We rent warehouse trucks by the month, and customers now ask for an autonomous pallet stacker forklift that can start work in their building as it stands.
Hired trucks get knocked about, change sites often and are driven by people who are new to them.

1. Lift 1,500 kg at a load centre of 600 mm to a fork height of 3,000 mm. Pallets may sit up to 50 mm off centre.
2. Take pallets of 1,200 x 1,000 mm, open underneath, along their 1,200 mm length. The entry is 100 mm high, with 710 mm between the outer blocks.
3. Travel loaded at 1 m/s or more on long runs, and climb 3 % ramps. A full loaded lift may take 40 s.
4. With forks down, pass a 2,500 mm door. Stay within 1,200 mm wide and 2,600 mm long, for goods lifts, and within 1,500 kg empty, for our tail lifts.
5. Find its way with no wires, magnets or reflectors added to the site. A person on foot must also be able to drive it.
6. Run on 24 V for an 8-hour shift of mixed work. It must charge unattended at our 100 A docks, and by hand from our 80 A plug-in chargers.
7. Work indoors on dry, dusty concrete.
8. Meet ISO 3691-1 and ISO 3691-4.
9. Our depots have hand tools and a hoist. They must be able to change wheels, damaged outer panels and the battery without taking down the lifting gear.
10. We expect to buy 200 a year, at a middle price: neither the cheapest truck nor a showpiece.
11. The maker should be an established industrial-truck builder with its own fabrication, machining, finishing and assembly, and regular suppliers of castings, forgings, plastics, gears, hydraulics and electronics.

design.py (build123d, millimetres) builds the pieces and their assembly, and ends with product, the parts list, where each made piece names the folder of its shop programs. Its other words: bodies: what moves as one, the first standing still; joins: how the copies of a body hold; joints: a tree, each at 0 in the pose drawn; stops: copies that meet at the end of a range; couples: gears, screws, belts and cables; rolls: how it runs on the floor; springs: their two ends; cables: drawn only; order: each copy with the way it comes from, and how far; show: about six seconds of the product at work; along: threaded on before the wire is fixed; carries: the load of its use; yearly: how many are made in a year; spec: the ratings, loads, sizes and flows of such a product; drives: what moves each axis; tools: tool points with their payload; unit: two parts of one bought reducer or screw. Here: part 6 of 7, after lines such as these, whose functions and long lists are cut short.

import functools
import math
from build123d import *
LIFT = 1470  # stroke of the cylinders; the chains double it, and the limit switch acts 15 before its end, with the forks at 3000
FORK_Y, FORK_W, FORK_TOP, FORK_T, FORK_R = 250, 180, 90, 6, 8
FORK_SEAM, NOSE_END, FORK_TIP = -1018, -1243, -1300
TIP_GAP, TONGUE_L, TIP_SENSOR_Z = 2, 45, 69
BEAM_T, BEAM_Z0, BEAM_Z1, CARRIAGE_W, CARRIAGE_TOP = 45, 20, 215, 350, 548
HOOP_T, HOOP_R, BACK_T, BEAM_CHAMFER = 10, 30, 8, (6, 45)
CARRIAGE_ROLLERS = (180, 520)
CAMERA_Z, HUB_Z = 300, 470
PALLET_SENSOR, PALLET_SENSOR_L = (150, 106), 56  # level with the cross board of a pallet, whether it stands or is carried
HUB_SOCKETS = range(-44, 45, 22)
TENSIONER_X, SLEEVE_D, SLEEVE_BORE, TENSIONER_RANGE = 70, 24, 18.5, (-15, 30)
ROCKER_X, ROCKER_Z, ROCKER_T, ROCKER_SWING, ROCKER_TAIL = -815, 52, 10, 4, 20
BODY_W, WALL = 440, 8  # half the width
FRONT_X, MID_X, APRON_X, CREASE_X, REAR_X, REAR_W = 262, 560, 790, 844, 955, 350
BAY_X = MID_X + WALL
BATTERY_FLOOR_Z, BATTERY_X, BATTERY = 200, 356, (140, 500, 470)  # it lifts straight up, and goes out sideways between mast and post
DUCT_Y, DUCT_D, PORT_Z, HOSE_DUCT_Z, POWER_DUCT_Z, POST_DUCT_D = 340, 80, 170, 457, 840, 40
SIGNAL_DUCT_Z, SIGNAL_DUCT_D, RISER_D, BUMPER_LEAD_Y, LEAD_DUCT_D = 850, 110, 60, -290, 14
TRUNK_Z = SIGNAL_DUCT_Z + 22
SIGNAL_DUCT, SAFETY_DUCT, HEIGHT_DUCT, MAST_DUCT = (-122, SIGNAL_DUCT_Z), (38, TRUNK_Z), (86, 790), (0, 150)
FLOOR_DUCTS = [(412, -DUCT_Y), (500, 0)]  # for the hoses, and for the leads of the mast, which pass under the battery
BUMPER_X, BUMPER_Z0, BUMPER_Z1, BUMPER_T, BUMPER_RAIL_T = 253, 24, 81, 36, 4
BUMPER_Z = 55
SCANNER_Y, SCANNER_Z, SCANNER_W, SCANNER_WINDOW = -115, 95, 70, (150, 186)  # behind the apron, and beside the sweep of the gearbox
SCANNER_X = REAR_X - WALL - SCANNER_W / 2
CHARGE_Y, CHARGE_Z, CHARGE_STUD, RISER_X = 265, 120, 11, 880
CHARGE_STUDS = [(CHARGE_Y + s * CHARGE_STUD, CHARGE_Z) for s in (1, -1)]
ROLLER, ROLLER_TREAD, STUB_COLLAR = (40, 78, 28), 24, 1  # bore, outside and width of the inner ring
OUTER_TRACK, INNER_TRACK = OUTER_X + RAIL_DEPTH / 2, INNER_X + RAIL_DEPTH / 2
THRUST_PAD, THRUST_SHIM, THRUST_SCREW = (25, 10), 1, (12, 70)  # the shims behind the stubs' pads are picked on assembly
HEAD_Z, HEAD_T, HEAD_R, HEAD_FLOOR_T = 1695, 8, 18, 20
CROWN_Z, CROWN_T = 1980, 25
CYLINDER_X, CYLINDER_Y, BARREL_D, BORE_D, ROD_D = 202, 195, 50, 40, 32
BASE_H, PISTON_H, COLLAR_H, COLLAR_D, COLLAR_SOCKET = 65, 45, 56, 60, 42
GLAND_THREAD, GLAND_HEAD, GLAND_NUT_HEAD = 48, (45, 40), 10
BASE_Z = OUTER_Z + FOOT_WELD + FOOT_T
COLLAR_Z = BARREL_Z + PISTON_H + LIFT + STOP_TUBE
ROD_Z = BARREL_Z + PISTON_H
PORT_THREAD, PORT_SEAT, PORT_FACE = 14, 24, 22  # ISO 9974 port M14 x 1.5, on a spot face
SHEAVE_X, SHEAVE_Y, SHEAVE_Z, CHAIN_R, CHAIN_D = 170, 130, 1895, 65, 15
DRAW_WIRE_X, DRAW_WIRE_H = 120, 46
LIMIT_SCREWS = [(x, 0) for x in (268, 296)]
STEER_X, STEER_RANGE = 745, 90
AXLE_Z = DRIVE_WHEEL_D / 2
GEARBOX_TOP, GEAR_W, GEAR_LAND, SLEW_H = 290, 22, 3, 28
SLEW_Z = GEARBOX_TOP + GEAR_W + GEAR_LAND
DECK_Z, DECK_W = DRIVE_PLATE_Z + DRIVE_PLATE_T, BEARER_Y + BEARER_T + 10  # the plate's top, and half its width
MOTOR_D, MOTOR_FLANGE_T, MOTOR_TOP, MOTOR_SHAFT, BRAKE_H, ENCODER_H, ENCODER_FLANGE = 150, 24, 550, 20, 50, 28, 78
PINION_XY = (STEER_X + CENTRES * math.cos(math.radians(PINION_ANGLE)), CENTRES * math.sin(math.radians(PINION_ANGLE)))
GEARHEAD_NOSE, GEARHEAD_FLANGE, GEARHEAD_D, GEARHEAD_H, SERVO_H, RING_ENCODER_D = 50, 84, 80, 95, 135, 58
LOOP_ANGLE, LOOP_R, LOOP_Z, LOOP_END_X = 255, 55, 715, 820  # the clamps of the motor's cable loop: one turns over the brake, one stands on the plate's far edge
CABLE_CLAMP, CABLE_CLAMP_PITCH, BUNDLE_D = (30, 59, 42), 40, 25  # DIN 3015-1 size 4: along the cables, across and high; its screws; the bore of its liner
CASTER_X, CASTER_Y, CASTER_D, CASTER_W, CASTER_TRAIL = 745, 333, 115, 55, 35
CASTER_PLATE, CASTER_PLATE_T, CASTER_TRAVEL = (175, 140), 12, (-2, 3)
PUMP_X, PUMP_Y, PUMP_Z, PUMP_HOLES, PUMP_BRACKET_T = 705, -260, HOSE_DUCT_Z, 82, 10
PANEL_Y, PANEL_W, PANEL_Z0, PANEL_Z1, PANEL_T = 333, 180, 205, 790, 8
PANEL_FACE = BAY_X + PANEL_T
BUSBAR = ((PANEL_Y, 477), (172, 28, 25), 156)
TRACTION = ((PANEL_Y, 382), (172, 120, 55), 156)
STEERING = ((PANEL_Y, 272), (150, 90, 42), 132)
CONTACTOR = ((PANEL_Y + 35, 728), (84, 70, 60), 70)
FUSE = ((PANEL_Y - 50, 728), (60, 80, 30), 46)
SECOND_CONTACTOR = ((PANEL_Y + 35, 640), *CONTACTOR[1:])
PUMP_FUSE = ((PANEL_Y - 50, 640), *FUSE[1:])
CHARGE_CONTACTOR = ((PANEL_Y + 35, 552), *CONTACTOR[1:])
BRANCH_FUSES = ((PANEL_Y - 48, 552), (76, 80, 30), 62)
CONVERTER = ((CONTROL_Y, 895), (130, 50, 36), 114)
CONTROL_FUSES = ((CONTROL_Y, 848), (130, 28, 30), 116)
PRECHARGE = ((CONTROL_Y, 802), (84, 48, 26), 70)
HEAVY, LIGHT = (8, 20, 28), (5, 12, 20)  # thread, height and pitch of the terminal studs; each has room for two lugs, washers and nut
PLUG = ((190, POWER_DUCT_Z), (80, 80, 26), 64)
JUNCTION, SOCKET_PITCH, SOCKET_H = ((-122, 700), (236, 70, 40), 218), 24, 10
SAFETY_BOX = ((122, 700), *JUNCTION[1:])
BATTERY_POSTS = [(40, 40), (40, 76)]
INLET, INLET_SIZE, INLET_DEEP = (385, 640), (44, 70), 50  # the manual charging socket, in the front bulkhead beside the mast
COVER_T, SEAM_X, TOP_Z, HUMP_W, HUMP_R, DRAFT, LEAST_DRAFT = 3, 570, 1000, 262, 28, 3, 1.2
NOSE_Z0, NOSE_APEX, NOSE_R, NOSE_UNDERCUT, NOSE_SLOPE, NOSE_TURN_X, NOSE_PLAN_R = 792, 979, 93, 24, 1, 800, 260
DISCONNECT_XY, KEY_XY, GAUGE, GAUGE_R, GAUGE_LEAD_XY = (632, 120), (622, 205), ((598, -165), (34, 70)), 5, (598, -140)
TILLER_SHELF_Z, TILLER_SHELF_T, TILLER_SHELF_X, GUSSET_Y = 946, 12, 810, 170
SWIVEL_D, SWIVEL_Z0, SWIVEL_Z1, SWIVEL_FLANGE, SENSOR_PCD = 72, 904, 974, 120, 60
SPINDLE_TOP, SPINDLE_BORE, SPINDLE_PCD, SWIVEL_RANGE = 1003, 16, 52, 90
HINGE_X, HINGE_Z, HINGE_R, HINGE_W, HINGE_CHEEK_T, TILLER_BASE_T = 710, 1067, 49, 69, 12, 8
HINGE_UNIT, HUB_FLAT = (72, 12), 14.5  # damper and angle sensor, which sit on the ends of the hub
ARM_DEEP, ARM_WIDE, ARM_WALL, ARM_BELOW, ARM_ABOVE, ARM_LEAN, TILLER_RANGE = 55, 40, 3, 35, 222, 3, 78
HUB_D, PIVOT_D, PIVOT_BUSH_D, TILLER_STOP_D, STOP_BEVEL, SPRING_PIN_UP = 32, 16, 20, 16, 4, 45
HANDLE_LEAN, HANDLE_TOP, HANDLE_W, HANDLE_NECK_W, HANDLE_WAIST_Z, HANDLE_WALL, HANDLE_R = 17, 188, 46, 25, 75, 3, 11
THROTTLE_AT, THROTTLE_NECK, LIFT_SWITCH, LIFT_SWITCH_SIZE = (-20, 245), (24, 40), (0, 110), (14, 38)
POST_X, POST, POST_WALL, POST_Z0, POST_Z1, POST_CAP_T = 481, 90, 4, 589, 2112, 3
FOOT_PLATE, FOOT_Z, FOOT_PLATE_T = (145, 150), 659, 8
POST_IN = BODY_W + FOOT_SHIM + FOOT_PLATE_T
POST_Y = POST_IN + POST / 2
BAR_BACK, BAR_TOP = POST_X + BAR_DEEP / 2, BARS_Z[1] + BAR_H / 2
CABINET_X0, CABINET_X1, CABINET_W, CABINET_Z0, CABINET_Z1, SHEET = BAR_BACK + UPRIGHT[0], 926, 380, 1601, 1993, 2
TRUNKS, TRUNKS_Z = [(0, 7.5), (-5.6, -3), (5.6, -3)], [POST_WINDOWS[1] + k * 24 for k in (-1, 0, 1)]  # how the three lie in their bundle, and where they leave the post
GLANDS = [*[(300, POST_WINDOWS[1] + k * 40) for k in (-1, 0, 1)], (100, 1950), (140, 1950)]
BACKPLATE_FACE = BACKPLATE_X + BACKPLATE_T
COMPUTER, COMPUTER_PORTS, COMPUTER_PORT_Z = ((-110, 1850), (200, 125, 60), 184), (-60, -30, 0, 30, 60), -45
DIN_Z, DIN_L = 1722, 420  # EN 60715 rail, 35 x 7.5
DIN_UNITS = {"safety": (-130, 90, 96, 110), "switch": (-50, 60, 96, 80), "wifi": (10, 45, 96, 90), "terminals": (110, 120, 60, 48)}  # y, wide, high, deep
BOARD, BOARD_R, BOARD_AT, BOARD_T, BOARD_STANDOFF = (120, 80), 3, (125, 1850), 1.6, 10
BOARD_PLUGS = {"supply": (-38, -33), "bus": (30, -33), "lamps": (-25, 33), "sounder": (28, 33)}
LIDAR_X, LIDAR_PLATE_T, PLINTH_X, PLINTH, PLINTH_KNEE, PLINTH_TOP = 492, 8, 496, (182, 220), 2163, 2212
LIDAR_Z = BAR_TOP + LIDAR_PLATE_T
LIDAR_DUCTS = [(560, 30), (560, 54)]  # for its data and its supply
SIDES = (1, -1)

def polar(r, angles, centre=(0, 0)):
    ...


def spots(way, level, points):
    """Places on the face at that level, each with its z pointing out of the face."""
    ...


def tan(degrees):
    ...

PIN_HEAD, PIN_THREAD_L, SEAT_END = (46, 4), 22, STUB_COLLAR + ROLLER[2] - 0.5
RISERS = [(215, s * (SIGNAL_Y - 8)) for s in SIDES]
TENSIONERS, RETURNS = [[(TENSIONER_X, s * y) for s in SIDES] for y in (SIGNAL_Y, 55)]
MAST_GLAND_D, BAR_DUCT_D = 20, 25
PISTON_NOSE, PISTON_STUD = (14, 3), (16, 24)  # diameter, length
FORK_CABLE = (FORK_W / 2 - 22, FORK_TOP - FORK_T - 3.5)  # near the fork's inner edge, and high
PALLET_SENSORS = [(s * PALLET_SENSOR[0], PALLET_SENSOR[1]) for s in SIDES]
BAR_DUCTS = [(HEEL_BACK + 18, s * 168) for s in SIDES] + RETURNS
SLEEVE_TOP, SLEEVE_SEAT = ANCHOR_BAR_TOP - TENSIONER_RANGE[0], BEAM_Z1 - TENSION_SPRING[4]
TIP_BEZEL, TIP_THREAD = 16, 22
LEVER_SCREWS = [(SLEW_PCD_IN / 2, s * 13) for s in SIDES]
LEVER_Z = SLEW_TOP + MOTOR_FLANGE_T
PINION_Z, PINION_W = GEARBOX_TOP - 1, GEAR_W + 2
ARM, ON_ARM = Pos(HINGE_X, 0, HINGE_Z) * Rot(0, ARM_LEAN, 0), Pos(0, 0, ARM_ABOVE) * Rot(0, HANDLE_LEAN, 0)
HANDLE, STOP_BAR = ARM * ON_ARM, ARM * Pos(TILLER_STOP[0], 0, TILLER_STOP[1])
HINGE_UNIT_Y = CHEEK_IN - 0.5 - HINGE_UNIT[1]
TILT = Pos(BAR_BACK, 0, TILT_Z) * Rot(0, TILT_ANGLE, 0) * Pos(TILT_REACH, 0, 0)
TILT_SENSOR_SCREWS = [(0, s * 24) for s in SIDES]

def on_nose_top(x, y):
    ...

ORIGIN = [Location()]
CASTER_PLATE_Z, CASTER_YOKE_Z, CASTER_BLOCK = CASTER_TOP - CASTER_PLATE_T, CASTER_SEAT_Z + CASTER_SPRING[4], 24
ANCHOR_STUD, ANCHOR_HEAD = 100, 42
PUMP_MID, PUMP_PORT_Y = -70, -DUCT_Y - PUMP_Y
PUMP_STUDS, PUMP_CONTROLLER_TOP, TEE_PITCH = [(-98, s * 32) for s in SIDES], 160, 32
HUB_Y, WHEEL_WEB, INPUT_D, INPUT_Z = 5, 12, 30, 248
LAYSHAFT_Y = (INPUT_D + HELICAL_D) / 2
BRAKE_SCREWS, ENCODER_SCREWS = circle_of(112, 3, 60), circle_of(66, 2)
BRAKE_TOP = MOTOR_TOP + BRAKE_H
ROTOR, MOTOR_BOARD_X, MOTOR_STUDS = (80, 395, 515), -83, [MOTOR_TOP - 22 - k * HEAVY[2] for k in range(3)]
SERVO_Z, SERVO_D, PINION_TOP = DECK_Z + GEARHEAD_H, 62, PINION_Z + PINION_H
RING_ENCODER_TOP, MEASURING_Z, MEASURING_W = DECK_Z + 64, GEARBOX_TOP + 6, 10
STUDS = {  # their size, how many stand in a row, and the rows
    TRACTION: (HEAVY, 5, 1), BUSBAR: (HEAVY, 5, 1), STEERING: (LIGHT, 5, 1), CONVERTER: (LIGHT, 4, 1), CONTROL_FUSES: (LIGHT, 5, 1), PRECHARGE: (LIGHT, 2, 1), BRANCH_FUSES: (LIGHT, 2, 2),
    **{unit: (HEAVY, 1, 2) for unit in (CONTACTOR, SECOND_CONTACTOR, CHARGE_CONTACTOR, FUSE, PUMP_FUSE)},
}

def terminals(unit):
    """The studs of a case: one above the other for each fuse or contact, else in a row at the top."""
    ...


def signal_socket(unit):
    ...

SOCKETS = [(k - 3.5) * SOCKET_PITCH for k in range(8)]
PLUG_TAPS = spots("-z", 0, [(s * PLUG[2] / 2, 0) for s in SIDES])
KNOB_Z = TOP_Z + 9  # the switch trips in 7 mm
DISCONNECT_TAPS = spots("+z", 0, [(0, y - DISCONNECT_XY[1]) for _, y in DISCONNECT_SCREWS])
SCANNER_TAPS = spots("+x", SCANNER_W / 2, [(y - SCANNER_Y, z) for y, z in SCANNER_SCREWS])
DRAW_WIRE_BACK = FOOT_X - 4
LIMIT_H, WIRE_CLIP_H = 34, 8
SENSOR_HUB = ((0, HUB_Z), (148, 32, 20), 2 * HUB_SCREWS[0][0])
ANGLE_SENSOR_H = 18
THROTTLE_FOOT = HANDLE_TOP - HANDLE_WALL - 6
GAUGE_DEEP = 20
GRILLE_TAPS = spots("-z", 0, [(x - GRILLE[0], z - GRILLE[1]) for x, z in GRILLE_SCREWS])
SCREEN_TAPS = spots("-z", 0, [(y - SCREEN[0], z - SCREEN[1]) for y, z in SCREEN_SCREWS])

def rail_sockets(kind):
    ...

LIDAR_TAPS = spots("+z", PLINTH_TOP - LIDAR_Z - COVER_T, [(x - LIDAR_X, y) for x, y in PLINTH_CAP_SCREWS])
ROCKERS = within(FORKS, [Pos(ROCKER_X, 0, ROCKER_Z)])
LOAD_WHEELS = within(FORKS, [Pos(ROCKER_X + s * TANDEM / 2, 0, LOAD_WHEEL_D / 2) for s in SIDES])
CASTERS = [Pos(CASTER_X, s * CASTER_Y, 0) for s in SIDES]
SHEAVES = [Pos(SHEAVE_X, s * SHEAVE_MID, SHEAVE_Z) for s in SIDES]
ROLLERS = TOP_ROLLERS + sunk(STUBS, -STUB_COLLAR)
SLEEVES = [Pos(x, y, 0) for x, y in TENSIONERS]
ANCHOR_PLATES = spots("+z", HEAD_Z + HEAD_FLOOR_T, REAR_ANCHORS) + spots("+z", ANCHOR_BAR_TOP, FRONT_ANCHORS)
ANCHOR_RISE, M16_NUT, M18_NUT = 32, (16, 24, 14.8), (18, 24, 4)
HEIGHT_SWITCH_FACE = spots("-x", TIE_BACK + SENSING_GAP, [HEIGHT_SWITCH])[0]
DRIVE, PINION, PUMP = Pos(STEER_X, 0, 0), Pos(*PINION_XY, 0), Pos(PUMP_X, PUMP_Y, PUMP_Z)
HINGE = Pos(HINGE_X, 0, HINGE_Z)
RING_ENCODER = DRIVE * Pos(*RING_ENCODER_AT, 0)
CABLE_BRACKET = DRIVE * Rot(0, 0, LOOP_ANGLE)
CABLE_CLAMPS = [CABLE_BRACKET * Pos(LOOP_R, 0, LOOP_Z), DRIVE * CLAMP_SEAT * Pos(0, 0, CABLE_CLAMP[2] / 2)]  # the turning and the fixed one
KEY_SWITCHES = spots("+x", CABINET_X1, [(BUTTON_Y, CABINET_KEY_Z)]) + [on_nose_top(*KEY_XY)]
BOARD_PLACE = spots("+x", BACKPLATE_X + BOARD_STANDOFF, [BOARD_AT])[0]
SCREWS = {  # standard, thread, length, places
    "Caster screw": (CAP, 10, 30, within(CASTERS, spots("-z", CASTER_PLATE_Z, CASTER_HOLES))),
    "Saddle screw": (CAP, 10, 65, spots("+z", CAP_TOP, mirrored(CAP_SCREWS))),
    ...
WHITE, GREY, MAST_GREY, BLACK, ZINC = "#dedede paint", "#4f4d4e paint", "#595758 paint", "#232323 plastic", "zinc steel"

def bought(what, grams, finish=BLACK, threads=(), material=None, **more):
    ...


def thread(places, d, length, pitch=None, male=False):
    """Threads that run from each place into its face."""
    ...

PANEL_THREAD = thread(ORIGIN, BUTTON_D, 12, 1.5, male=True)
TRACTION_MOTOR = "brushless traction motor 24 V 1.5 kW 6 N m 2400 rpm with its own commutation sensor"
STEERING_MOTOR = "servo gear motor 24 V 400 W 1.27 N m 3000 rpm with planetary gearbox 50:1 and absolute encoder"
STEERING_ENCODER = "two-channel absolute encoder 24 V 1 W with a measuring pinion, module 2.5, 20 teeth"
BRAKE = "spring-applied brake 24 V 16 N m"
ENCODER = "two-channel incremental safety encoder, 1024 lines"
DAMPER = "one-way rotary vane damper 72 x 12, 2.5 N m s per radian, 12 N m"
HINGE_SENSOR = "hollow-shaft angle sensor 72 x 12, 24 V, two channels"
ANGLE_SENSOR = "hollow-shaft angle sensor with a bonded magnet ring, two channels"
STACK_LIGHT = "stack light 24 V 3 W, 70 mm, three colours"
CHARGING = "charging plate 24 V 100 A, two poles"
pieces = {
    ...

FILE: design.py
    "Traction stator": bought(TRACTION_MOTOR, 13000, "aluminium", thread(spots("+z", LEVER_Z, LEVER_SCREWS), 8, 16) + thread(spots("+z", MOTOR_TOP, BRAKE_SCREWS), 6, 16)),
    "Traction rotor": bought(TRACTION_MOTOR, 5000, "steel"),
    "Brake": bought(BRAKE, 3000, ZINC, thread(spots("+z", BRAKE_TOP, ENCODER_SCREWS), 4, 10)),
    "Brake disc": bought(BRAKE, 250, "steel"),
    "Traction encoder": bought(ENCODER, 120),
    "Encoder disc": bought(ENCODER, 30, "aluminium"),
    "Steering gearbox": bought(STEERING_MOTOR, 2200, "aluminium"),
    "Steering shaft": bought(STEERING_MOTOR, 1000, "steel", thread(spots("-z", PINION_Z + 1, [(0, 0)]), 8, 20)),
    "Steering stator": bought(STEERING_MOTOR, 1100, "black paint"),
    "Steering rotor": bought(STEERING_MOTOR, 450, "steel"),
    "Steering encoder": bought(STEERING_ENCODER, 520, "aluminium"),
    "Measuring pinion": bought(STEERING_ENCODER, 230, "steel"),
    "Battery": bought("lithium iron phosphate battery 24 V 200 Ah, 200 A and 450 A for 30 s, with management board, protection, thermistors, "
                      "a fused charge port and a driver for the charging contactor", 90000, "#2c2c2e paint"),
    "Junction box": bought("CAN input and output box 24 V 3 W, 16 keyed M12 sockets", 520, "#8a8d90 plastic"),
    "Safety terminal box": bought("passive two-channel terminal box, 16 keyed M12 sockets and a multi-pole trunk", 480, "yellow plastic"),
    "Battery plug": bought("keyed battery plug and socket 320 A", 450, "red plastic", thread(PLUG_TAPS, 5, 12)),
    "Battery gauge": bought("snap-in battery gauge and hour meter 24 V, CAN", 50, "#111111 plastic", material="PA6"),
    "Traction controller": bought("traction motor controller 24 V 250 A, CAN, with key-switch input and safe torque off", 1200),
    "Steering controller": bought("steering servo controller 24 V 60 A, CAN, with key-switch input", 650),
    "Converter": bought("isolated DC converter 24 V to 24 V 200 W, fused", 400, "aluminium"),
    "Line contactor": bought("line contactor 24 V 300 A with mirror contact", 550),
    "Charging contactor": bought("contactor 24 V 125 A", 400),
    "Main fuse": bought("fuse holder with slow fuse 250 A", 150),
    "Pump fuse": bought("fuse holder with slow fuse 160 A", 150),
    "Branch fuses": bought("two-way fuse holder with fuses 40 A and 15 A", 120),
    "Control fuses": bought("fuse block with one feed and blade fuses 10 A, 5 A, 2 A and 2 A", 110),
    "Negative busbar": bought("insulated busbar 400 A, five studs M8", 420),
    "Precharge relay": bought("precharge module: relay 24 V 10 A in series with a resistor of 10 ohm, 50 W", 140, "aluminium"),
    "Charging socket": bought("panel charging socket 24 V 80 A with pilot contact and flap", 260),
    "Disconnect switch": bought("emergency battery disconnect switch 300 A", 550, BLACK, thread(DISCONNECT_TAPS, 5, 12) + thread([Pos(0, 0, KNOB_Z - TILLER_SHELF_Z + 12)], 8, 12, male=True)),
    "Emergency stop knob": bought("mushroom knob 62 mm, M8", 45, "#a81418 plastic", thread([Pos(0, 0, 14)], 8, 14)),
    "Safety scanner": bought("safety laser scanner 24 V 4 W", 600, "yellow plastic", thread(SCANNER_TAPS, 5, 8)),
    "Tilt sensor": bought("two-axis safety tilt sensor 24 V 1 W for upright mounting, two channels, PL d, settable angle", 90, "yellow plastic"),
    "Charging block": bought(CHARGING, 90),
    "Charging contact": bought(CHARGING, 65, "copper", thread(ORIGIN, 8, 22, male=True), material="copper"),
    "Charging nut": {"bought": "ISO4035 M8"},
    "Bumper edge": bought("conductive rubber safety edge 57 x 36, mitred to the body", 3800, "#343434 rubber", material="rubber EPDM"),
    "Draw wire encoder": bought("absolute draw-wire encoder 3 m, 24 V 1 W, CAN", 700, "aluminium"),
    "Lift limit switch": bought("inductive limit switch 24 V, range 8 mm", 160),
    "Height safety switch": bought("inductive safety switch M18, 24 V, two channels, PL d, range 8 mm", 90, "steel", thread(ORIGIN, 18, PALLET_SENSOR_L, 1, male=True)),
    "Fork tip sensor": bought("photoelectric sensor M12, 24 V, lead with M8 plug", 25, "steel", thread(ORIGIN, 12, TIP_THREAD, 1, male=True)),
    "Pallet sensor": bought("photoelectric load sensor M18, 24 V, lead with M8 plug", 60, "steel", thread(ORIGIN, 18, PALLET_SENSOR_L, 1, male=True)),
    "Pallet camera": bought("3D pallet camera 5 W, powered over Ethernet", 220),
    "Sensor hub": bought("sensor distributor, four keyed M8 sockets and one M12", 140, "yellow plastic"),
    "Blanking plug": bought("snap-in blanking plug 40", 6, "#111111 plastic", material="TPE"),
    "Tiller angle sensor": bought(ANGLE_SENSOR, 80),
    "Angle sensor rotor": bought(ANGLE_SENSOR, 25, "steel"),
    "Hinge angle sensor": bought(HINGE_SENSOR, 70),
    "Hinge sensor rotor": bought(HINGE_SENSOR, 30, "steel"),
    "Tiller damper": bought(DAMPER, 200, "blackened steel"),
    "Damper rotor": bought(DAMPER, 70, "steel"),
    "Throttle unit": bought("tiller switch unit 24 V with butterfly throttles, horn and belly button, CAN", 450, "#262627 plastic"),
    "Lift switch": bought("snap-in rocker switch, lift and lower", 12, "#474747 plastic", material="PA6"),
    "Navigation lidar": bought("navigation lidar 24 V 8 W, 360 degrees", 1100, "#3c3c3e plastic", thread(LIDAR_TAPS, 4, 10)),
    "Obstacle lidar": bought("3D obstacle lidar 24 V 7 W", 270, "#3a3838 plastic", thread(spots("+z", 0, TILT_SENSOR_SCREWS), 4, 9)),
    "Roof pocket": bought("snap-in recessed handle 124 x 110", 50, "#2e2e2f plastic", material="ABS"),
    "Emergency stop button": bought("emergency stop button 22 mm, two channels", 60, "#d8181c plastic", PANEL_THREAD),
    "Push button": bought("push button 22 mm, start or reset", 50, "steel", PANEL_THREAD),
    "Key switch": bought("key switch 22 mm, manual or automatic", 60, "steel", PANEL_THREAD),
    "Flush key switch": bought("on/off key switch 22 mm, 24 V 20 A, with a flat bezel", 50, "steel", PANEL_THREAD),
    "Antenna": bought("Wi-Fi puck antenna", 40, "#c8c8c8 plastic", PANEL_THREAD),
    "Cable gland": bought("cable gland 22 mm with a split insert", 20, BLACK, PANEL_THREAD),
    "Cable clamp": bought("clamp half DIN 3015-1 size 4, aluminium, bore 30, with a 3 mm rubber liner", 40, "aluminium", material="aluminium"),
    "Mast gland": bought("split cable gland M20 x 1.5 with strain relief", 30, "steel", thread(ORIGIN, MAST_GLAND_D, 12, male=True)),
    "Stack light base": bought(STACK_LIGHT, 120, "#6a6a6c plastic", PANEL_THREAD),
    "Green lamp": bought(STACK_LIGHT, 70, "#3fd414 plastic"),
    "Amber lamp": bought(STACK_LIGHT, 70, "#f5a800 plastic"),
    "Red lamp": bought(STACK_LIGHT, 70, "#ee3c14 plastic"),
    "Sounder": bought("voice sounder 24 V 5 W", 320, BLACK, thread(GRILLE_TAPS, 4, 8)),
    "Cabinet fan": bought("fan 24 V 2 W", 130, BLACK, thread(GRILLE_TAPS, 4, 12)),
    "Touchscreen": bought("touchscreen 10 inch 24 V 10 W", 1100, BLACK, thread(SCREEN_TAPS, 4, 7.5)),
    "Navigation computer": bought("fanless navigation computer 24 V 35 W, CAN, RS-485, Ethernet", 1700, "aluminium"),
    "DIN rail": bought("DIN rail EN 60715 35 x 7.5", 140, ZINC),
    "Safety controller": bought("two-channel safety controller 24 V 6 W with two speed inputs and an Ethernet status port, rail clip", 450, "yellow plastic"),
    "Ethernet switch": bought("seven-port Ethernet switch 24 V 4 W with a power-over-Ethernet port, rail clip", 300, "#3a5f8a plastic"),
    "Wireless client": bought("Wi-Fi client 24 V 5 W with antenna socket, rail clip", 280, "#b0b0b0 plastic"),
    "Terminal row": bought("fused terminal blocks 10 A, rail clip", 220, "#909090 plastic"),
}
pieces["Saddle screw"]["finish"] = pieces["Tie screw"]["finish"] = ZINC
pieces["Cylinder collar"]["threads"] = thread([Pos(0, 0, COLLAR_H)], GLAND_THREAD, COLLAR_H, 1.5)
pieces["Gland nut"]["threads"] = thread([Pos(0, 0, COLLAR_H - 3)], GLAND_THREAD, COLLAR_H - 3 - GLAND_HEAD[1], 1.5, male=True)
pieces["Roller pin"]["threads"] = thread([Pos(0, 0, PIN_HEAD[1])], THRUST_SCREW[0], PIN_THREAD_L)
pieces["Fork tip"]["threads"] = thread(spots("-x", FORK_TIP, [(0, TIP_SENSOR_Z)]), 12, TIP_THREAD + 2, 1)
pieces["Head floor"]["threads"] = thread(spots("+z", HEAD_Z + HEAD_FLOOR_T, RISERS), MAST_GLAND_D, HEAD_FLOOR_T)
pieces["Tension sleeve"]["threads"] = thread([Pos(0, 0, SLEEVE_TOP)], MAST_GLAND_D, 15)
pieces["Carriage beam"]["threads"] = thread(spots("-x", 0, PALLET_SENSORS), 18, BEAM_T, 1)
pieces["Piston"]["threads"] = thread([Pos(0, 0, PISTON_H + PISTON_STUD[1])], PISTON_STUD[0], PISTON_STUD[1] - 4, male=True)
pieces["Piston rod"]["threads"] = thread([Rot(180, 0, 0)], PISTON_STUD[0], PISTON_STUD[1] + 3) + thread([Pos(0, 0, CROWN_Z - ROD_Z)], 12, 24)
pieces["Cylinder base"]["threads"] = thread(spots("+x", PORT_FACE, [(0, PORT_Z - BASE_Z)]), PORT_THREAD, 16, 1.5)


def of(name, *numbers):
    """Copies by their numbers; with none, all screws of that name, or the only copy."""
    return [f"{name}-{n}" for n in numbers or range(1, len(SCREWS[name][3]) + 1 if name in SCREWS else 2)]


def single(*names):
    return [c for name in names for c in of(name)]


def pairs(*names):
    return [c for name in names for c in of(name, 1, 2)]


def span(name, count, first=1):
    return of(name, *range(first, first + count))


def two_of(name, k):
    """The two copies that belong to the k-th wheel, fork or sheave."""
    return of(name, 2 * k - 1, 2 * k)


BOTH, FOUR, EIGHT = (1, 2), (1, 2, 3, 4), range(1, 9)
ROLLER_ON = ["frame"] * 2 + ["inner mast"] * 2 + ["carriage"] * 4
bodies = {
    "frame": single("Front bulkhead"),
    "inner mast": [*pairs("Inner rail", "Rail foot", "Inner tie", "Roller stub", "Thrust shim", "Sheave pin", "Piston", "Piston seal", "Guide ring", "Piston rod"),
                   *single("Crown", "Limit flag", "Rod screw"), *of("Mast roller inner ring", 3, 4), *of("Thrust pad", 3, 4),
                   *[c for name in ("Sheave cheek", "Sheave bearing inner ring", "Sheave shim", "Pin shim", "Sheave circlip") for c in span(name, 4)]],
    "carriage": [*single("Carriage beam", "Carriage hoop", "Carriage plate", "Anchor bar", "Pallet camera", "Sensor hub", "Wire clip", "Carriage screw", "Tip screw"), *span("Bar grommet", 4),
                 *pairs("Roller plate", "Fork", "Fork nose", "Fork tip", "Fork tip sensor", "Pallet sensor", "Sensor nut", "Tension spring"), *span("Fork heel", 4), *span("Fork stiffener", 4),
                 *span("Roller stub", 4, 3), *span("Thrust shim", 4, 3), *span("Thrust pad", 4, 5), *span("Mast roller inner ring", 4, 5),
                 *of("Chain anchor", 3, 4), *of("Anchor nut", 3, 4, 7, 8), *of("Anchor lock nut", 3, 4)],
    **{f"tensioner {k}": of("Tension sleeve", k) + of("Mast gland", k + 2) for k in BOTH},
    **{f"mast roller {k}": of("Mast roller outer ring", k) for k in EIGHT},
    **{f"sheave {k}": of("Sheave", k) + two_of("Sheave bearing outer ring", k) for k in BOTH},
    **{f"rocker {k}": [*[c for name in ("Rocker plate", "Rocker bush", "Wheel axle", "Wheel spacer") for c in two_of(name, k)],
                       *[c for name in ("Wheel bearing inner ring", "Wheel shim", "Axle pin") for c in span(name, 4, 4 * k - 3)]] for k in BOTH},
    **{f"load wheel {k}": of("Load wheel", k) + two_of("Wheel bearing outer ring", k) for k in FOUR},
    **{f"caster {k}": of("Caster fork", k) + two_of("Caster spring", k) for k in BOTH},
    **{f"caster travel {k}": of("Caster axle", k) for k in BOTH},
    **{f"caster wheel {k}": of("Caster wheel", k) for k in BOTH},
    "drive unit": single("Slewing bearing inner ring", "Ring gear", "Gearbox housing", "Traction stator", "Brake", "Traction encoder", "Steering stop lever", "Motor screw", "Lever screw",
                         "Brake screw", "Encoder screw", "Cable bracket") + of("Cable clamp", 1, 3) + pairs("Cable clamp screw"),
    "drive wheel": single("Gearbox output", "Drive wheel", "Wheel screw"),
    "traction rotor": single("Traction rotor", "Gearbox input", "Brake disc", "Encoder disc"),
    "layshaft": single("Gearbox layshaft"),
    "pinion": single("Steering shaft", "Pinion", "Pinion key", "Pinion washer", "Pinion screw"),
    "steering rotor": single("Steering rotor"),
    "measuring pinion": single("Measuring pinion"),
    "tiller swivel": [*single("Tiller spindle", "Spindle circlip", "Angle sensor rotor", "Tiller base", "Tiller stop", "Pivot pin", "Tiller base screw", "Pivot screw", "Drag ring", "Tiller damper",
                              "Hinge angle sensor"),
                      *pairs("Swivel bearing inner ring", "Tiller cheek", "Pivot cap", "Tiller spring"), *of("Swivel stop pin", 3)],
    "tiller": [*single("Tiller arm", "Tiller hub", "Spring pin", "Tiller stem", "Head front shell", "Head rear shell", "Throttle unit", "Arm screw", "Shell screw", "Grip screw", "Damper rotor",
                       "Hinge sensor rotor"), *pairs("Pivot bush", "Lift switch")],
}


def joined(how, first, others):
    return [[first, other, how] for other in others]


def paired(how, firsts, seconds):
    return [[a, b, how] for a, b in zip(firsts, seconds)]


def twice(names):
    return [name for name in names for _ in BOTH]


def welds(*couples):
    """MIG welds between the like-numbered copies of two pieces, or between a single piece and a pair."""
    return [[f"{a}-{1 if a in SINGLES else k}", f"{b}-{k}", "weld"] for a, b in couples for k in ((1,) if b in SINGLES else BOTH)]


SINGLES = {"Front bulkhead", "Mid bulkhead", "Battery floor", "Apron", "Pump bracket", "Tiller shelf", "Mast foot", "Mast tie", "Switch bracket", "Head bracket", "Head floor", "Crown", "Carriage beam", "Carriage hoop",
           "Carriage plate", "Anchor bar", "Tiller base", "Tiller stop", "Tiller arm", "Tiller hub", "Top bar", "Middle bar", "Low bar", "Lidar plate", "Cabinet shell", "Cabinet roof", "Cabinet floor",
           "Cabinet door"}
# the threads of pistons, gland nuts and fork tip sensors are set with locking compound, which no join names
joins = [
    *welds(("Front bulkhead", "Leg"), ("Mid bulkhead", "Leg"), ("Front bulkhead", "Battery floor"), ("Mid bulkhead", "Battery floor"), ("Front bulkhead", "Side wall"), ("Mid bulkhead", "Side wall"),
           ("Apron", "Side wall"), ("Mid bulkhead", "Caster shelf"), ("Side wall", "Caster shelf"), ("Apron", "Caster shelf"), ("Caster shelf", "Drive bearer"), ("Mid bulkhead", "Drive bearer"),
           ("Leg", "Mast shoe"), ("Front bulkhead", "Mast shoe"), ("Mast shoe", "Saddle"), ("Front bulkhead", "Saddle"), ("Mid bulkhead", "Saddle"), ("Mid bulkhead", "Mast shoe"),
           ("Mid bulkhead", "Pump bracket"), ("Mid bulkhead", "Tiller shelf"), ("Mid bulkhead", "Shelf gusset"),
           ("Tiller shelf", "Shelf gusset"), ("Tiller shelf", "Cover stay"), ("Mid bulkhead", "Tray lug"), ("Front bulkhead", "Tie deck"), ("Mid bulkhead", "Tie deck"), ("Side wall", "Tie deck"),
           ("Side wall", "Foot pad")),
    *paired("weld", twice(pairs("Leg")), span("Leg cheek", 4)),
    *joined("weld", "Front bulkhead-1", span("Tie nut", 4)),
    *welds(("Outer rail", "Roller block"), ("Outer rail", "Rail strip"), ("Outer rail", "Trunnion pad"), ("Trunnion pad", "Trunnion"), ("Mast foot", "Outer rail"), ("Mast tie", "Outer rail"),
           ("Head floor", "Outer rail"), ("Head bracket", "Outer rail"), ("Head bracket", "Roller block"), ("Head bracket", "Head floor"), ("Mast tie", "Tie lug"), ("Mast foot", "Switch bracket")),
    *paired("weld", twice(pairs("Outer rail")), span("Guard post", 4)),
    *welds(("Inner rail", "Rail foot"), ("Rail foot", "Roller stub"), ("Crown", "Inner rail")),
    *[j for tie in pairs("Inner tie") for j in joined("weld", tie, pairs("Inner rail"))],
    *joined("weld", "Inner tie-1", single("Limit flag")),
    *joined("weld", "Crown-1", span("Sheave cheek", 4)),
    *welds(("Cylinder barrel", "Cylinder base"), ("Cylinder barrel", "Cylinder collar")),
    *welds(("Carriage beam", "Carriage hoop"), ("Carriage beam", "Carriage plate"), ("Carriage hoop", "Carriage plate"), ("Carriage beam", "Roller plate"), ("Carriage plate", "Roller plate"),
           ("Carriage beam", "Anchor bar"), ("Anchor bar", "Roller plate"), ("Carriage beam", "Fork"), ("Fork", "Fork nose")),
    *paired("weld", twice(pairs("Fork")), span("Fork stiffener", 4)),
    *paired("weld", twice(pairs("Fork")), span("Fork heel", 4)),
    *paired("weld", span("Fork heel", 4), span("Fork stiffener", 4)),
    *joined("weld", "Carriage beam-1", span("Fork heel", 4)),
    *paired("weld", twice(pairs("Roller plate")), span("Roller stub", 4, 3)),
    *welds(("Tiller base", "Tiller cheek"), ("Tiller stop", "Tiller cheek"), ("Tiller arm", "Tiller hub")),
    *welds(("Post", "Foot plate"), ("Top bar", "Post"), ("Middle bar", "Post"), ("Low bar", "Post"), ("Middle bar", "Upright"), ("Low bar", "Upright"), ("Top bar", "Lidar plate")),
    *paired("weld", twice(pairs("Post")), span("Post cap", 4)),
    *welds(("Cabinet shell", "Cabinet roof"), ("Cabinet shell", "Cabinet floor"), ("Cabinet door", "Door strip")),

    *paired("press", span("Rocker plate", 4), span("Rocker bush", 4)),
    *paired("press", [plate for k in BOTH for plate in 2 * two_of("Rocker plate", k)], span("Axle pin", 8)),
    *paired("press", twice(span("Load wheel", 4)), span("Wheel bearing outer ring", 8)),
    *paired("press", twice(pairs("Sheave")), span("Sheave bearing outer ring", 4)),
    *paired("press", span("Roller stub", 6), span("Thrust pad", 6, 3)),
    *paired("press", span("Roller stub", 6), span("Mast roller inner ring", 6, 3)),
    *paired("press", pairs("Cylinder gland"), pairs("Rod wiper")),  # it is squeezed in its groove
    *joined("press", "Drive plate-1", pairs("Steering stop pin")),
    *joined("press", "Swivel housing-1", pairs("Swivel bearing outer ring", "Swivel stop pin")),
    *joined("press", "Tiller spindle-1", [*pairs("Swivel bearing inner ring"), "Swivel stop pin-3"]),
    *joined("press", "Tiller hub-1", pairs("Pivot bush")),
    *joined("press", "Tiller arm-1", single("Spring pin")),
    *joined("press", "Cabinet shell-1", span("Backplate standoff", 4)),
    *joined("press", "Backplate-1", span("Board standoff", 4) + pairs("Computer nut", "Rail nut")),
    *joined("clamp", "DIN rail-1", single("Safety controller", "Ethernet switch", "Wireless client", "Terminal row")),
    *[j for shell in single("Head front shell", "Head rear shell") for j in joined("snap", shell, pairs("Lift switch"))],
    *joined("snap", "Top cover-1", [*pairs("Blanking plug"), "Battery gauge-1"]),
    *joined("snap", "Cabinet roof-1", single("Roof pocket")),
    *joined("glue", "Tiller spindle-1", single("Angle sensor rotor")),
    *joined("glue", "Bumper rail-1", single("Bumper edge")),
]

X, Y, Z = (1, 0, 0), (0, 1, 0), (0, 0, 1)


def hinge(name, on, place, axis, **more):
    return {"name": name, "type": "hinge", "on": on, "moves": name, "at": tuple(place.position), "axis": axis, **more}


def sprung_slide(name, on, place, ends):
    return {"name": name, "type": "slide", "on": on, "moves": name, "at": tuple(place.position), "axis": Z, "range": list(ends), "holds_by": "load"}


joints = [
    {"name": "mast", "type": "slide", "on": "frame", "moves": "inner mast", "at": (CYLINDER_X, 0, COLLAR_Z), "axis": Z, "range": [0, LIFT]},
    {"name": "carriage", "type": "slide", "on": "inner mast", "moves": "carriage", "at": (INNER_TRACK, 0, sum(CARRIAGE_ROLLERS) / 2), "axis": Z, "range": [0, LIFT]},
    {**hinge("drive unit", "frame", DRIVE * Pos(0, 0, SLEW_Z + SLEW_H / 2), Z, range=[-STEER_RANGE, STEER_RANGE]), "name": "steering"},
    hinge("drive wheel", "drive unit", DRIVE * Pos(0, 0, AXLE_Z), Y),
    hinge("traction rotor", "drive unit", DRIVE * Pos(0, 0, ROTOR[1]), Z),
    hinge("layshaft", "drive unit", DRIVE * Pos(0, LAYSHAFT_Y, INPUT_Z - 20), Z),
    hinge("pinion", "frame", PINION * Pos(0, 0, DECK_Z), Z),
    hinge("steering rotor", "frame", PINION * Pos(0, 0, SERVO_Z), Z),
    hinge("measuring pinion", "frame", RING_ENCODER * Pos(0, 0, DECK_Z), Z),
    hinge("tiller swivel", "frame", DRIVE * Pos(0, 0, TILLER_SHELF_Z), Z, range=[-SWIVEL_RANGE, SWIVEL_RANGE], holds_by=["Drag ring-1", "Swivel housing-1"]),
    hinge("tiller", "tiller swivel", HINGE, Y, range=[0, TILLER_RANGE]),
    *[hinge(f"mast roller {k}", ROLLER_ON[k - 1], ROLLERS[k - 1] * Pos(0, 0, ROLLER[2] / 2), Y) for k in EIGHT],
    *[hinge(f"sheave {k}", "inner mast", SHEAVES[k - 1], Y) for k in BOTH],
    *[hinge(f"rocker {k}", "frame", ROCKERS[k - 1], Y, range=[-ROCKER_SWING, ROCKER_SWING], holds_by="load") for k in BOTH],  # the floor sets it, under the truck's weight
    *[hinge(f"load wheel {k}", f"rocker {(k + 1) // 2}", LOAD_WHEELS[k - 1], Y) for k in FOUR],
    *[hinge(f"caster {k}", "frame", CASTERS[k - 1] * Pos(0, 0, CASTER_PLATE_Z), Z) for k in BOTH],
    *[sprung_slide(f"caster travel {k}", f"caster {k}", CASTERS[k - 1] * Pos(CASTER_TRAIL, 0, CASTER_D / 2), CASTER_TRAVEL) for k in BOTH],
    *[hinge(f"caster wheel {k}", f"caster travel {k}", CASTERS[k - 1] * Pos(CASTER_TRAIL, 0, CASTER_D / 2), Y) for k in BOTH],
    *[sprung_slide(f"tensioner {k}", "carriage", SLEEVES[k - 1] * Pos(0, 0, BEAM_Z1), TENSIONER_RANGE) for k in BOTH],
]

# ---------------------------------------------------------------- chains, hoses and wiring
# Rails
#   battery, 25.6 V, 200 A and 450 A for 30 s: battery, 320 A plug, 250 A main fuse, 300 A disconnect switch, on 50 mm2
#   negative: battery, traction, pump, steering and charging each have a stud of their own on the busbar; no stud anywhere takes more than two lugs
#   charging, 100 A: charging plate, charging contactor, main fuse. The battery's own board wakes on a charger's voltage at the plate and closes the contactor,
#     so the plate is dead off the dock, and the truck charges with its key off
#   manual charging, 80 A: charging socket, straight to the battery's fused charge port; it works with the disconnect open and with the battery flat
#   drives, 24 V 185 A: through two 300 A line contactors in series to the traction controller, by the 160 A fuse to the pump's controller,
#     and by the 40 A fuse to the steering controller (6 mm2)
#   key, 24 V 9 A: from ahead of the line contactors by the 15 A fuse and the on/off key in the top cover to the control fuses; with the key off, nothing draws current.
#     They feed the converter (10 A), the precharge (5 A), and the key-switch inputs of the pump's controller (2 A) and of traction and steering (2 A)
#   precharge: relay and 10 ohm, to the drives' rail at the pump's controller. 2.6 A at most bring the three DC links, about 30 mF, to within 0.2 V in 1.5 s,
#     and the line contactors then close on about 17 A
#   control, 24 V 8 A: converter, junction box, supply trunk in the far post, which also carries CAN, and fused terminal row in the cabinet
#   The controllers share the battery over CAN: while the pump runs, travel is held to a creep of 40 A. So the battery gives 125 + 40 + 20 + 8 = 193 A
#     when it lifts, 80 + 20 + 8 = 108 A when it drives, and 288 A for the seconds of a start with full steering; all peaks at once would be 413 A
# Loads and inputs
#   traction motor, 80 A and 240 A peak: traction controller, three phase cables, and the lead of the motor's own commutation sensor
#     these, the brake's lead and the encoder's two are fine-stranded PUR robot cables, rated for a twist of 180 degrees a metre and moving bends of 7.5 diameters
#   pump motor, 125 A: its own speed controller, which also drives the proportional lowering valve (1.5 A), so that the forks ramp and creep to the draw-wire encoder's reading
#   steering motor, 20 A and 40 A peak, and its encoder: steering controller; all three controllers take orders over CAN from the junction box
#   tiller head and swivel sensor, battery gauge, battery board, draw-wire encoder and limit switch: junction box
#   fork tip sensors and pallet sensors: sensor hub, whose cable runs over the near sheave to the junction box
#   pallet camera: its own Ethernet cable, over the far sheave and up the post to the switch, which also powers it
#   both lidars, the wireless client and the touchscreen: each has a fused 24 V lead from the terminal row, and a data lead to the switch or the computer
#   computer: supply and CAN from the terminal row; fan: terminal row; lamps and sounder: signal board
# Stop chain (ISO 3691-4, two channels; it passes no bus, and none of it passes the junction box)
#   stop buttons, start, reset and the cabinet's mode key: straight to the safety controller
#   by the safety trunk and the passive safety terminal box: scanner, bumper edge, height switch, tilt sensor, the tiller hinge's sensor (it brakes upright and fully down), the steering
#     encoder and both channels of the traction encoder, which are compared; the coil and mirror contact of each line contactor, the precharge relay's coil,
#     the traction controller's safe torque off with its brake request, and the brake (1.2 A)
#   the brake lifts only while the chain is whole and the traction controller asks for it, so it also closes at each normal halt
#   on a stop both contactors open, the torque goes off, the brake closes and the lowering valve shuts; a contact that has welded bars the restart; each start begins with the precharge
#   the safety controller allows 0.3 m/s with the forks above 270 mm, and, as the scanner looks ahead of the drive end only, forks first or steered more than 15 degrees
#   when the tilt sensor passes its set angle, the computer forbids the pump's controller to lift, over CAN, and with the forks above 270 mm the chain stops the truck;
#     reset, while it is held, then closes the contactors for lowering alone, with the torque off and the brake closed
#   it reports mode, start, trips, the speed allowed, too much tilt and the scanner's warning field over Ethernet, so that the computer slows in time; that link switches nothing in the chain
RED, BLUE, DARK, SIGNAL, ORANGE, YELLOW = "red rubber", "#20304a rubber", "black rubber", "#3c3c3c rubber", "orange rubber", "yellow rubber"
MAIN_D = 13


def cable(d, finish, *runs):
    """Each run is a body and the corners of a way that is tied to it; between two runs the cable hangs free."""
    through = []
    for body, *corners in runs:
        points = [Vector(*p) for p in corners]
        ways = [(b - a).normalized() for a, b in zip(points, points[1:])]
        stations = [(points[0], ways[0])]
        for corner, before, after in zip(points[1:], ways, ways[1:]):
            reach = max(3 * d * tan(before.get_angle(after) / 2), d)
            stations += [(corner - before * reach, before), (corner + after * reach, after)]
        through += [[body, [round(v, 1) for v in p], [round(v, 4) for v in way]] for p, way in [*stations, (points[-1], ways[-1])]]
    return {"d": d, "finish": finish, "through": through}


def lead(d, finish, *corners):
    return cable(d, finish, ("frame", *corners))


def at(point, **moved):
    """The same point with another x, y or z."""
    return tuple(moved.get(name, v) for name, v in zip("xyz", point))


def jumper(d, finish, a, b, x):
    """Between two terminals that face along x, with its cross run at that depth."""
    return lead(d, finish, a, at(a, x=x), at(b, x=x), b)


def on_unit(unit, place, high):
    face = BAY_X if unit in (CONVERTER, CONTROL_FUSES, PRECHARGE) else PANEL_FACE
    return face + unit[1][2] + high, unit[0][0] + place[0], unit[0][1] + place[1]


def stud(unit, k):
    return on_unit(unit, terminals(unit)[k], STUDS[unit][0][1])


def pin(unit, aside=0):
    return on_unit(unit, (aside, signal_socket(unit)[1]), SOCKET_H)


def socket(unit, k, s):
    """The k-th socket above (1) or below (-1) the junction box or the safety terminal box."""
    (y, z), (_, high, deep), _ = unit
    return BAY_X + deep / 2, y + SOCKETS[k], z + s * (high / 2 + SOCKET_H)


def upward(unit, k, z):
    return socket(unit, k, 1), at(socket(unit, k, 1), z=z)


def downward(unit, k, z):
    return socket(unit, k, -1), at(socket(unit, k, -1), z=z)


def to_panel(d, finish, unit, k, z, end, x):
    y = PANEL_Y - PANEL_W / 2 - 5
    return lead(d, finish, *downward(unit, k, z), at(socket(unit, k, -1), y=y, z=z), (x, y, z), at(end, x=x), end)


def to_apron(d, k, z, aside, *corners):
    """From the safety terminal box round the drive unit, and down through the near caster shelf."""
    y = aside - CHARGE_Y
    return lead(d, YELLOW, *downward(SAFETY_BOX, k, z), (BAY_X + 44, -190, z), (RISER_X, y, z), (RISER_X, y, corners[0][2]), *corners)


def over_sheave(y):
    x0, x1, top = SHEAVE_X - CHAIN_R, SHEAVE_X + CHAIN_R, SHEAVE_Z + CHAIN_R
    return [["inner mast", (x1, y, SHEAVE_Z), (0, 0, 1)], ["inner mast", (SHEAVE_X, y, top), (-1, 0, 0)], ["inner mast", (x0, y, SHEAVE_Z), (0, 0, -1)]]


def chain(s):
    """A leaf chain LH1044, from its anchor in the head to that on the carriage."""
    rear, front = [(p * Pos(0, 0, ANCHOR_RISE + ANCHOR_HEAD)).position for p in ANCHOR_PLATES[s < 0::2]]
    return {"d": CHAIN_D, "finish": "blackened steel", "through": [["frame", tuple(rear), (0, 0, 1)], *over_sheave(s * SHEAVE_Y), ["carriage", tuple(front), (0, 0, -1)]]}


def hose(s):
    tee, port = (PUMP_X - 100, s * TEE_PITCH / 2 - DUCT_Y, PUMP_Z), (CYLINDER_X + PORT_FACE + 30, s * CYLINDER_Y, PORT_Z)
    x, low = FLOOR_DUCTS[0][0] + s * 15, MAST_DUCT[1]
    return lead(14, DARK, tee, at(tee, x=x), at(tee, x=x, z=low), at(port, x=x, z=low), at(port, x=FRONT_X + 45), port)

def plug_end(way, s):
    return MID_X - PLUG[1][2] / 2, PLUG[0][0] + way * PLUG[1][1] / 2, POWER_DUCT_Z + s * 11


def battery_lead(finish, k):
    post, end = (BATTERY_X + BATTERY_POSTS[k][0], BATTERY_POSTS[k][1], BATTERY_FLOOR_Z + WALL + BATTERY[2] + 16), plug_end(-1, SIDES[k])
    return lead(MAIN_D, finish, post, at(post, z=end[2]), at(end, y=end[1] - 55), end)


def main_lead(finish, s, terminal, x):
    start, y = plug_end(1, s), DUCT_Y + 12
    return lead(MAIN_D, finish, start, at(start, y=y), at(start, x=x, y=y), at(terminal, x=x), terminal)


def pump_stud(k):
    return PUMP_X + PUMP_STUDS[k][0], PUMP_Y + PUMP_MID + PUMP_STUDS[k][1], PUMP_Z + PUMP_CONTROLLER_TOP + HEAVY[1]


def pump_lead(finish, k, z, *corners):
    """To one of the two supply studs of the pump's controller."""
    return lead(MAIN_D, finish, *corners, (corners[-1][0], 180, z), at(pump_stud(k), z=z), pump_stud(k))


def pump_tap(finish, k, start, x):
    """A light lead whose lug lies under that of the pump's cable."""
    end = Vector(pump_stud(k)) + (0, -HEAVY[0] / 2, -HEAVY[1] / 2)
    return lead(4, finish, start, at(start, x=x), (x, end.Y - 20, end.Z + 70), end + (0, -20, 40), end + (0, -20, 0), end)


UNDER_HUMP_Z = NOSE_Z0 - 9


def crossing(start, out, x):
    """From the control supply, under the top cover's edge, into a lane that runs across the bay."""
    return start, at(start, x=out), (out, -HUMP_W - 30, UNDER_HUMP_Z), (x, -HUMP_W + 10, UNDER_HUMP_Z)


def charging_lead(finish, k, terminal, z):
    start = (REAR_X - 22, *CHARGE_STUDS[k])
    return lead(12, finish, start, at(start, x=RISER_X), at(start, x=RISER_X, z=z), at(terminal, x=STEER_X + 45), terminal)


def on_bracket(x, y, z):
    return tuple((CABLE_BRACKET * Pos(x, y, z)).position)


def motor_lead(d, finish, place, leaving, foot, low, *corners):
    """The motor's cables are spiral-wrapped into one bundle, which hangs from the turning clamp to the fixed one in a free arc, 540 long, that nothing ties or guides.
    Each climbs to its place in the bundle from a foot behind the bracket, and turns off at the height low under the fixed clamp."""
    turning, fixed = [tuple((clamp * Pos(-s * CABLE_CLAMP[0] / 2, *place)).position) for clamp, s in zip(CABLE_CLAMPS, SIDES)]
    return cable(d, finish, ("drive unit", *leaving, on_bracket(*foot), on_bracket(foot[0], place[0], LOOP_Z + place[1]), turning), ("frame", fixed, at(fixed, z=low), *corners))


def phase(k, angle, foot, low, terminal):
    """The top stud's lug points up, and those under it to either side."""
    s, end = k - 1, stud(TRACTION, terminal)
    lug = (STEER_X + MOTOR_BOARD_X - HEAVY[1] / 2, s * HEAVY[0] / 2, MOTOR_STUDS[s] + (0 if s else HEAVY[0] / 2))
    leaving, rise = [lug, at(lug, y=s * 38)] if s else [lug], (STEER_X, 270 + 20 * terminal)
    return motor_lead(10, ORANGE, polar((BUNDLE_D - 10) / 2, [angle])[0], [*leaving, at(leaving[-1], z=BRAKE_TOP)], foot, low, (*rise, low), (*rise, end[2]), at(end, x=end[0] + 30), end)


def motor_signal_lead(finish, k, low, *corners):
    plug, foot = MOTOR_PLUGS[k], SIGNAL_FEET[k]
    return motor_lead(6, finish, SIGNAL_PLACES[k], [plug, at(plug, z=foot[2])], foot, low, *corners)


def motor_safety_lead(k):
    """From the encoder or the brake; beyond the loop it climbs back over the drive plate, and up the bulkhead to the safety terminal box."""
    lane = 8 * k
    low, over, top = 278 - lane, DECK_Z + 40 - lane, 594 + lane
    edge, wall = (LOOP_END_X - 42 - lane, DECK_W + 9), (BAY_X + 32, 186 + lane)
    return motor_signal_lead(YELLOW, k, low, (*edge, low), (*edge, over), (*wall, over), (*wall, top), *downward(SAFETY_BOX, 3 + k, top)[::-1])


MAST_LANES, UNDER_Z = {"sensors": -24, "limit": -12, "height": 0, "camera": 12, "lowered": 24}, MAST_DUCT[1] + 18


def under_battery(lane, z):
    """From the mast's foot under the battery floor, and up behind the battery, whose way out stays free."""
    x, y = FLOOR_DUCTS[1][0], MAST_LANES[lane]
    return (RISERS[0][0], y, UNDER_Z), (x, y, UNDER_Z), (x, y, z)


def to_junction(lane, k, z):
    return *under_battery(lane, z), at(socket(JUNCTION, k, 1), x=FLOOR_DUCTS[1][0], z=z), *upward(JUNCTION, k, z)[::-1]


def height_switch_lead():
    tail, x = behind(HEIGHT_SWITCH_FACE, PALLET_SENSOR_L + 8), FRONT_X - 10
    drop, *way = under_battery("lowered", HEIGHT_DUCT[1])
    return lead(5, YELLOW, tail, at(tail, x=x), at(drop, x=x, z=UNDER_Z + 50), at(drop, x=x), *way, (FLOOR_DUCTS[1][0], *HEIGHT_DUCT), *upward(SAFETY_BOX, 2, HEIGHT_DUCT[1])[::-1])


def up_the_post(k, end, x):
    """The k-th trunk's way from the battery bay through the far post and its gland to a socket in the cabinet."""
    (aside, lift), y, z = TRUNKS[k], POST_Y + 15, TRUNKS_Z[k]
    way = [(DUCT_Y + lift, TRUNK_Z + 3 + lift), (DUCT_Y + lift, FOOT_Z + lift), (y - lift, FOOT_Z + lift), (y - lift, z), (POST_IN - 30, z), GLANDS[k]]
    return *[(POST_X + aside, *p) for p in way], (x, *GLANDS[k]), at(end, x=x), end


def trunk(finish, k, unit, number, end, x):
    start = upward(unit, number, TRUNK_Z)
    return lead(11, finish, *start, at(start[1], x=POST_X + TRUNKS[k][0]), *up_the_post(k, end, x))


def hub_socket(k):
    return BACK_T + SENSOR_HUB[1][2] + 10, HUB_SOCKETS[k], HUB_Z


def carriage_cable(k, finish, end, *corners):
    """It runs beside a chain, from a gland in the head floor to that of a sprung sleeve, and hangs in a slack loop under the sleeve."""
    riser, grip, back, low = RISERS[k], TENSIONERS[k], RETURNS[k], SLEEVE_SEAT - 55
    up = lead(8, finish, *corners[::-1], (*riser, UNDER_Z), (*riser, HEAD_Z + 45))["through"]
    down = cable(8, finish, (f"tensioner {k + 1}", (*grip, SLEEVE_TOP + 24), (*grip, low), (*back, low), (*back, low + 35)),
                 ("carriage", (*back, BEAM_Z1 - 10), (*back, end[2]), at(end, x=back[0]), end))["through"]
    return {"d": 8, "finish": finish, "through": up + over_sheave(grip[1]) + down}


def hub_lead(k, aside, *corners):
    """Down the carriage plate, clear of the running cables, and through the anchor bar."""
    s, start, z = 1 if HUB_SOCKETS[k] > 0 else -1, hub_socket(k), CAMERA_Z + aside
    x, y, near = BAR_DUCTS[0][0], s * (BAR_DUCTS[0][1] + aside), start[0] + 18
    return cable(5, SIGNAL, ("carriage", start, at(start, x=near), (near, y, z + 80), (x, y, z), (x, y, BEAM_Z1 - 80), *corners))


def fork_cable(s):
    y, z, tail = s * (FORK_Y - FORK_CABLE[0]), FORK_CABLE[1], (FORK_TIP + 55, s * FORK_Y, TIP_SENSOR_Z)
    notch = [(x, y + s * 12, z + 5.5) for x in (BAR_DUCTS[0][0], BEAM_T - 5)]
    return hub_lead(2 + 2 * s, 3, *notch, (8, y, z), (FORK_SEAM + 10, y, z), at(tail, x=NOSE_END + TONGUE_L + 40), tail)


def on_arm(x, y, z):
    return tuple((ARM * Pos(x, y, z)).position)


def in_head(x, y, z):
    return tuple((HANDLE * Pos(x, y, z)).position)


def tiller_cable():
    x, front, floor = STEER_X - 3, 4.3 - ARM_DEEP / 2 + ARM_WALL, SPINDLE_TOP + TILLER_BASE_T + 3.5
    return cable(5, SIGNAL, ("frame", *upward(JUNCTION, 7, 820), (x, 0, 820), (x, 0, SWIVEL_Z0 - 40)),
                 ("tiller swivel", (x, 0, SWIVEL_Z0), (x, 0, floor), (x - 19, 0, floor)),
                 ("tiller", on_arm(front, 0, -ARM_BELOW), on_arm(front, 0, SPRING_PIN_UP + 15), on_arm(-13, 12, ARM_ABOVE - 20), in_head(-12, 12, 25), in_head(-12, 12, THROTTLE_FOOT)))


def hinge_sensor_lead():
    x, floor, end = STEER_X + 3, SPINDLE_TOP + TILLER_BASE_T + 8, (HINGE_X, -HINGE_UNIT_Y - HINGE_UNIT[1] / 2, HINGE_Z - HINGE_UNIT[0] / 2)
    return cable(4, YELLOW, ("frame", *upward(SAFETY_BOX, 1, 808), (x, 0, 808), (x, 0, SWIVEL_Z0 - 40)),
                 ("tiller swivel", (x, 0, SWIVEL_Z0), (x, 0, floor), (x, -33, floor), at(end, z=floor - 2), end))


def switch_lead(s):
    x, z = LIFT_SWITCH
    return cable(3, SIGNAL, ("tiller", in_head(x, s * (HANDLE_W - 18), z), in_head(x, s * 19, z), in_head(x, s * 19, THROTTLE_FOOT)))


def rail_socket(kind, k, s):
    """The k-th socket in a module's upper (1) or lower (-1) row."""
    y, _, high, deep = DIN_UNITS[kind]
    return BACKPLATE_FACE + deep - 14, y + rail_sockets(kind)[k], DIN_Z + s * (high / 2 - 7)


def computer_port(k):
    (y, z), (_, _, deep), _ = COMPUTER
    return BACKPLATE_FACE + deep, y + COMPUTER_PORTS[k], z + COMPUTER_PORT_Z


def board_plug(name):
    return tuple((BOARD_PLACE * Pos(*BOARD_PLUGS[name], BOARD_T + 9)).position)


def behind(place, depth=38):
    return tuple((place * Pos(0, 0, -depth)).position)


def cabinet_lead(start, x, place, depth):
    """From a terminal to a part in the cabinet's side, roof or floor."""
    near = behind(place, depth + 35)
    return lead(4, SIGNAL, start, at(start, x=x), near, behind(place, depth))


def lidar_lead(k, n, end):
    """The data (0) or supply (1) lead n of the navigation (0) or the obstacle (1) lidar k; the two leads of a kind share a gland."""
    (y, z), x, inside = GLANDS[n - 2], BAR_BACK + 12, CABINET_X0 + 130 + 10 * k
    y, plug = y + (2.6, -2.6)[k], (LIDAR_X + 53, LIDAR_DUCTS[n][1] - 12 * n, LIDAR_Z + 40)
    if k:
        way = [tuple((TILT * Pos(0, out, -8 - 9 * n)).position) for out in (35, y - 25)]
    else:
        way = [plug, at(plug, x=LIDAR_DUCTS[n][0]), *[(*LIDAR_DUCTS[n], LIDAR_Z + 12)] * n, (*LIDAR_DUCTS[n], BAR_TOP - 14)]
    return lead(5, (BLUE, SIGNAL)[n], *way, (x, y, z + 55), (x, y, z), (inside, y, z), at(end, x=inside), end)


DISCONNECT_STUDS = [(DISCONNECT_XY[0], DISCONNECT_XY[1] + s * 18, TILLER_SHELF_Z - 62 - HEAVY[1]) for s in SIDES]
SERVO_PLUGS = [(PINION_XY[0], PINION_XY[1] + 42, SERVO_Z + SERVO_H - z) for z in (47, 65)]
CROSS_X, DOOR_RUN = CABINET_X0 + 150, CABINET_X1 - 110
DRAW_WIRE_PLUG, LIMIT_PLUG = (DRAW_WIRE_BACK, MAST_LANES["height"], UNDER_Z), (LIMIT_SCREWS[0][0] + 14, -18, HEAD_Z - 20)
SOLENOID, PUMP_PLUGS = (PUMP_X + 88, PUMP_Y - 100, PUMP_Z + 17), [(PUMP_X - 90, PUMP_Y + PUMP_MID + 55, PUMP_Z + z) for z in (130, 100, 148)]
KEY_TAILS, ANGLE_PLUG = [behind(KEY_SWITCHES[1] * Pos(0, s * 5, 0), 34) for s in SIDES], (STEER_X, -SENSOR_PCD / 2, SWIVEL_Z0 - ANGLE_SENSOR_H)
SCANNER_PLUG, BUMPER_PLUG = (SCANNER_X - 20, SCANNER_Y - SCANNER_W / 2, SCANNER_Z + 25), (REAR_X + BUMPER_RAIL_T + 5, BUMPER_LEAD_Y, BUMPER_Z)
RING_ENCODER_PLUG, GAUGE_PLUG = behind(RING_ENCODER, -RING_ENCODER_TOP), behind(on_nose_top(*GAUGE_LEAD_XY), GAUGE_DEEP)
# the encoder's two leads, the brake's and the commutation sensor's: their plugs, their feet behind the cable bracket, and their places in the bundle
MOTOR_PLUGS = [*[(STEER_X + 12, s * 5, BRAKE_TOP + ENCODER_H) for s in SIDES], (STEER_X + 48, 20, BRAKE_TOP), (STEER_X + MOTOR_D / 2 - 5, 0, MOTOR_TOP)]
SIGNAL_FEET = [(96, 56, 658), (90, 46, 652), (92, 56, 684), (102, 38, 634)]
SIGNAL_PLACES = [(3, 0), *polar((BUNDLE_D - 6) / 2, (-40, 0, 40))]
BATTERY_BUS = (BATTERY_X + 55, SIGNAL_DUCT[0] - 24, BATTERY_FLOOR_Z + WALL + BATTERY[2] + 70)
CHARGE_CONTROL, CHARGE_PORT = at(BATTERY_BUS, y=-60), (BATTERY_X, BATTERY[1] / 2 + 16, INLET[1])
cables = [
    *[chain(s) for s in SIDES], *[hose(s) for s in SIDES],
    cable(1, "steel", ("frame", (DRAW_WIRE_X, 0, BASE_Z + DRAW_WIRE_H), (DRAW_WIRE_X, 0, BASE_Z + DRAW_WIRE_H + 2)),
          ("carriage", (DRAW_WIRE_X, 0, BEAM_Z1 - WIRE_CLIP_H - 2), (DRAW_WIRE_X, 0, BEAM_Z1 - WIRE_CLIP_H))),
    # power
    battery_lead(RED, 0), battery_lead(DARK, 1), main_lead(RED, 1, stud(FUSE, 0), 690), main_lead(DARK, -1, stud(BUSBAR, 2), 735),
    lead(MAIN_D, RED, stud(FUSE, 1), at(stud(FUSE, 1), x=678), at(DISCONNECT_STUDS[0], z=790), DISCONNECT_STUDS[0]),
    lead(MAIN_D, RED, DISCONNECT_STUDS[1], at(DISCONNECT_STUDS[1], z=825), (668, 215, 784), (716, 278, 766), at(stud(CONTACTOR, 0), x=716), stud(CONTACTOR, 0)),
    lead(MAIN_D, RED, stud(CONTACTOR, 1), stud(SECOND_CONTACTOR, 0)),
    lead(MAIN_D, RED, stud(SECOND_CONTACTOR, 1), at(stud(SECOND_CONTACTOR, 1), x=698), (698, 402, 565), at(stud(TRACTION, 4), x=698), stud(TRACTION, 4)),
    jumper(MAIN_D, RED, stud(SECOND_CONTACTOR, 1), stud(PUMP_FUSE, 1), 698),
    jumper(MAIN_D, DARK, stud(BUSBAR, 0), stud(TRACTION, 3), 700),
    pump_lead(RED, 0, 752, stud(PUMP_FUSE, 0), at(stud(PUMP_FUSE, 0), x=675)), pump_lead(DARK, 1, 768, stud(BUSBAR, 1), at(stud(BUSBAR, 1), x=694)),
    jumper(6, RED, stud(PUMP_FUSE, 1), stud(BRANCH_FUSES, 0), 650), jumper(6, RED, stud(BRANCH_FUSES, 1), stud(STEERING, 4), 676), jumper(6, DARK, stud(BUSBAR, 4), stud(STEERING, 3), 686),
    # charging
    charging_lead(RED, 1, stud(CHARGE_CONTACTOR, 1), 500), jumper(12, RED, stud(CHARGE_CONTACTOR, 0), stud(FUSE, 1), 716), charging_lead(DARK, 0, stud(BUSBAR, 3), 470),
    jumper(3, RED, stud(CHARGE_CONTACTOR, 1), pin(CHARGE_CONTACTOR, -10), 670),
    lead(5, SIGNAL, pin(CHARGE_CONTACTOR, 10), at(pin(CHARGE_CONTACTOR, 10), x=670), (670, 420, 590), (600, 420, POWER_DUCT_Z - 28), (600, DUCT_Y, POWER_DUCT_Z - 28),
         (520, DUCT_Y, POWER_DUCT_Z - 28), at(CHARGE_CONTROL, x=520, z=POWER_DUCT_Z - 28), at(CHARGE_CONTROL, z=POWER_DUCT_Z - 28), CHARGE_CONTROL),
    lead(14, ORANGE, (FRONT_X + INLET_DEEP, *INLET), (BATTERY_X, *INLET), CHARGE_PORT),
    # key, precharge and control supply
    jumper(4, RED, stud(CONTACTOR, 0), stud(BRANCH_FUSES, 2), 680),
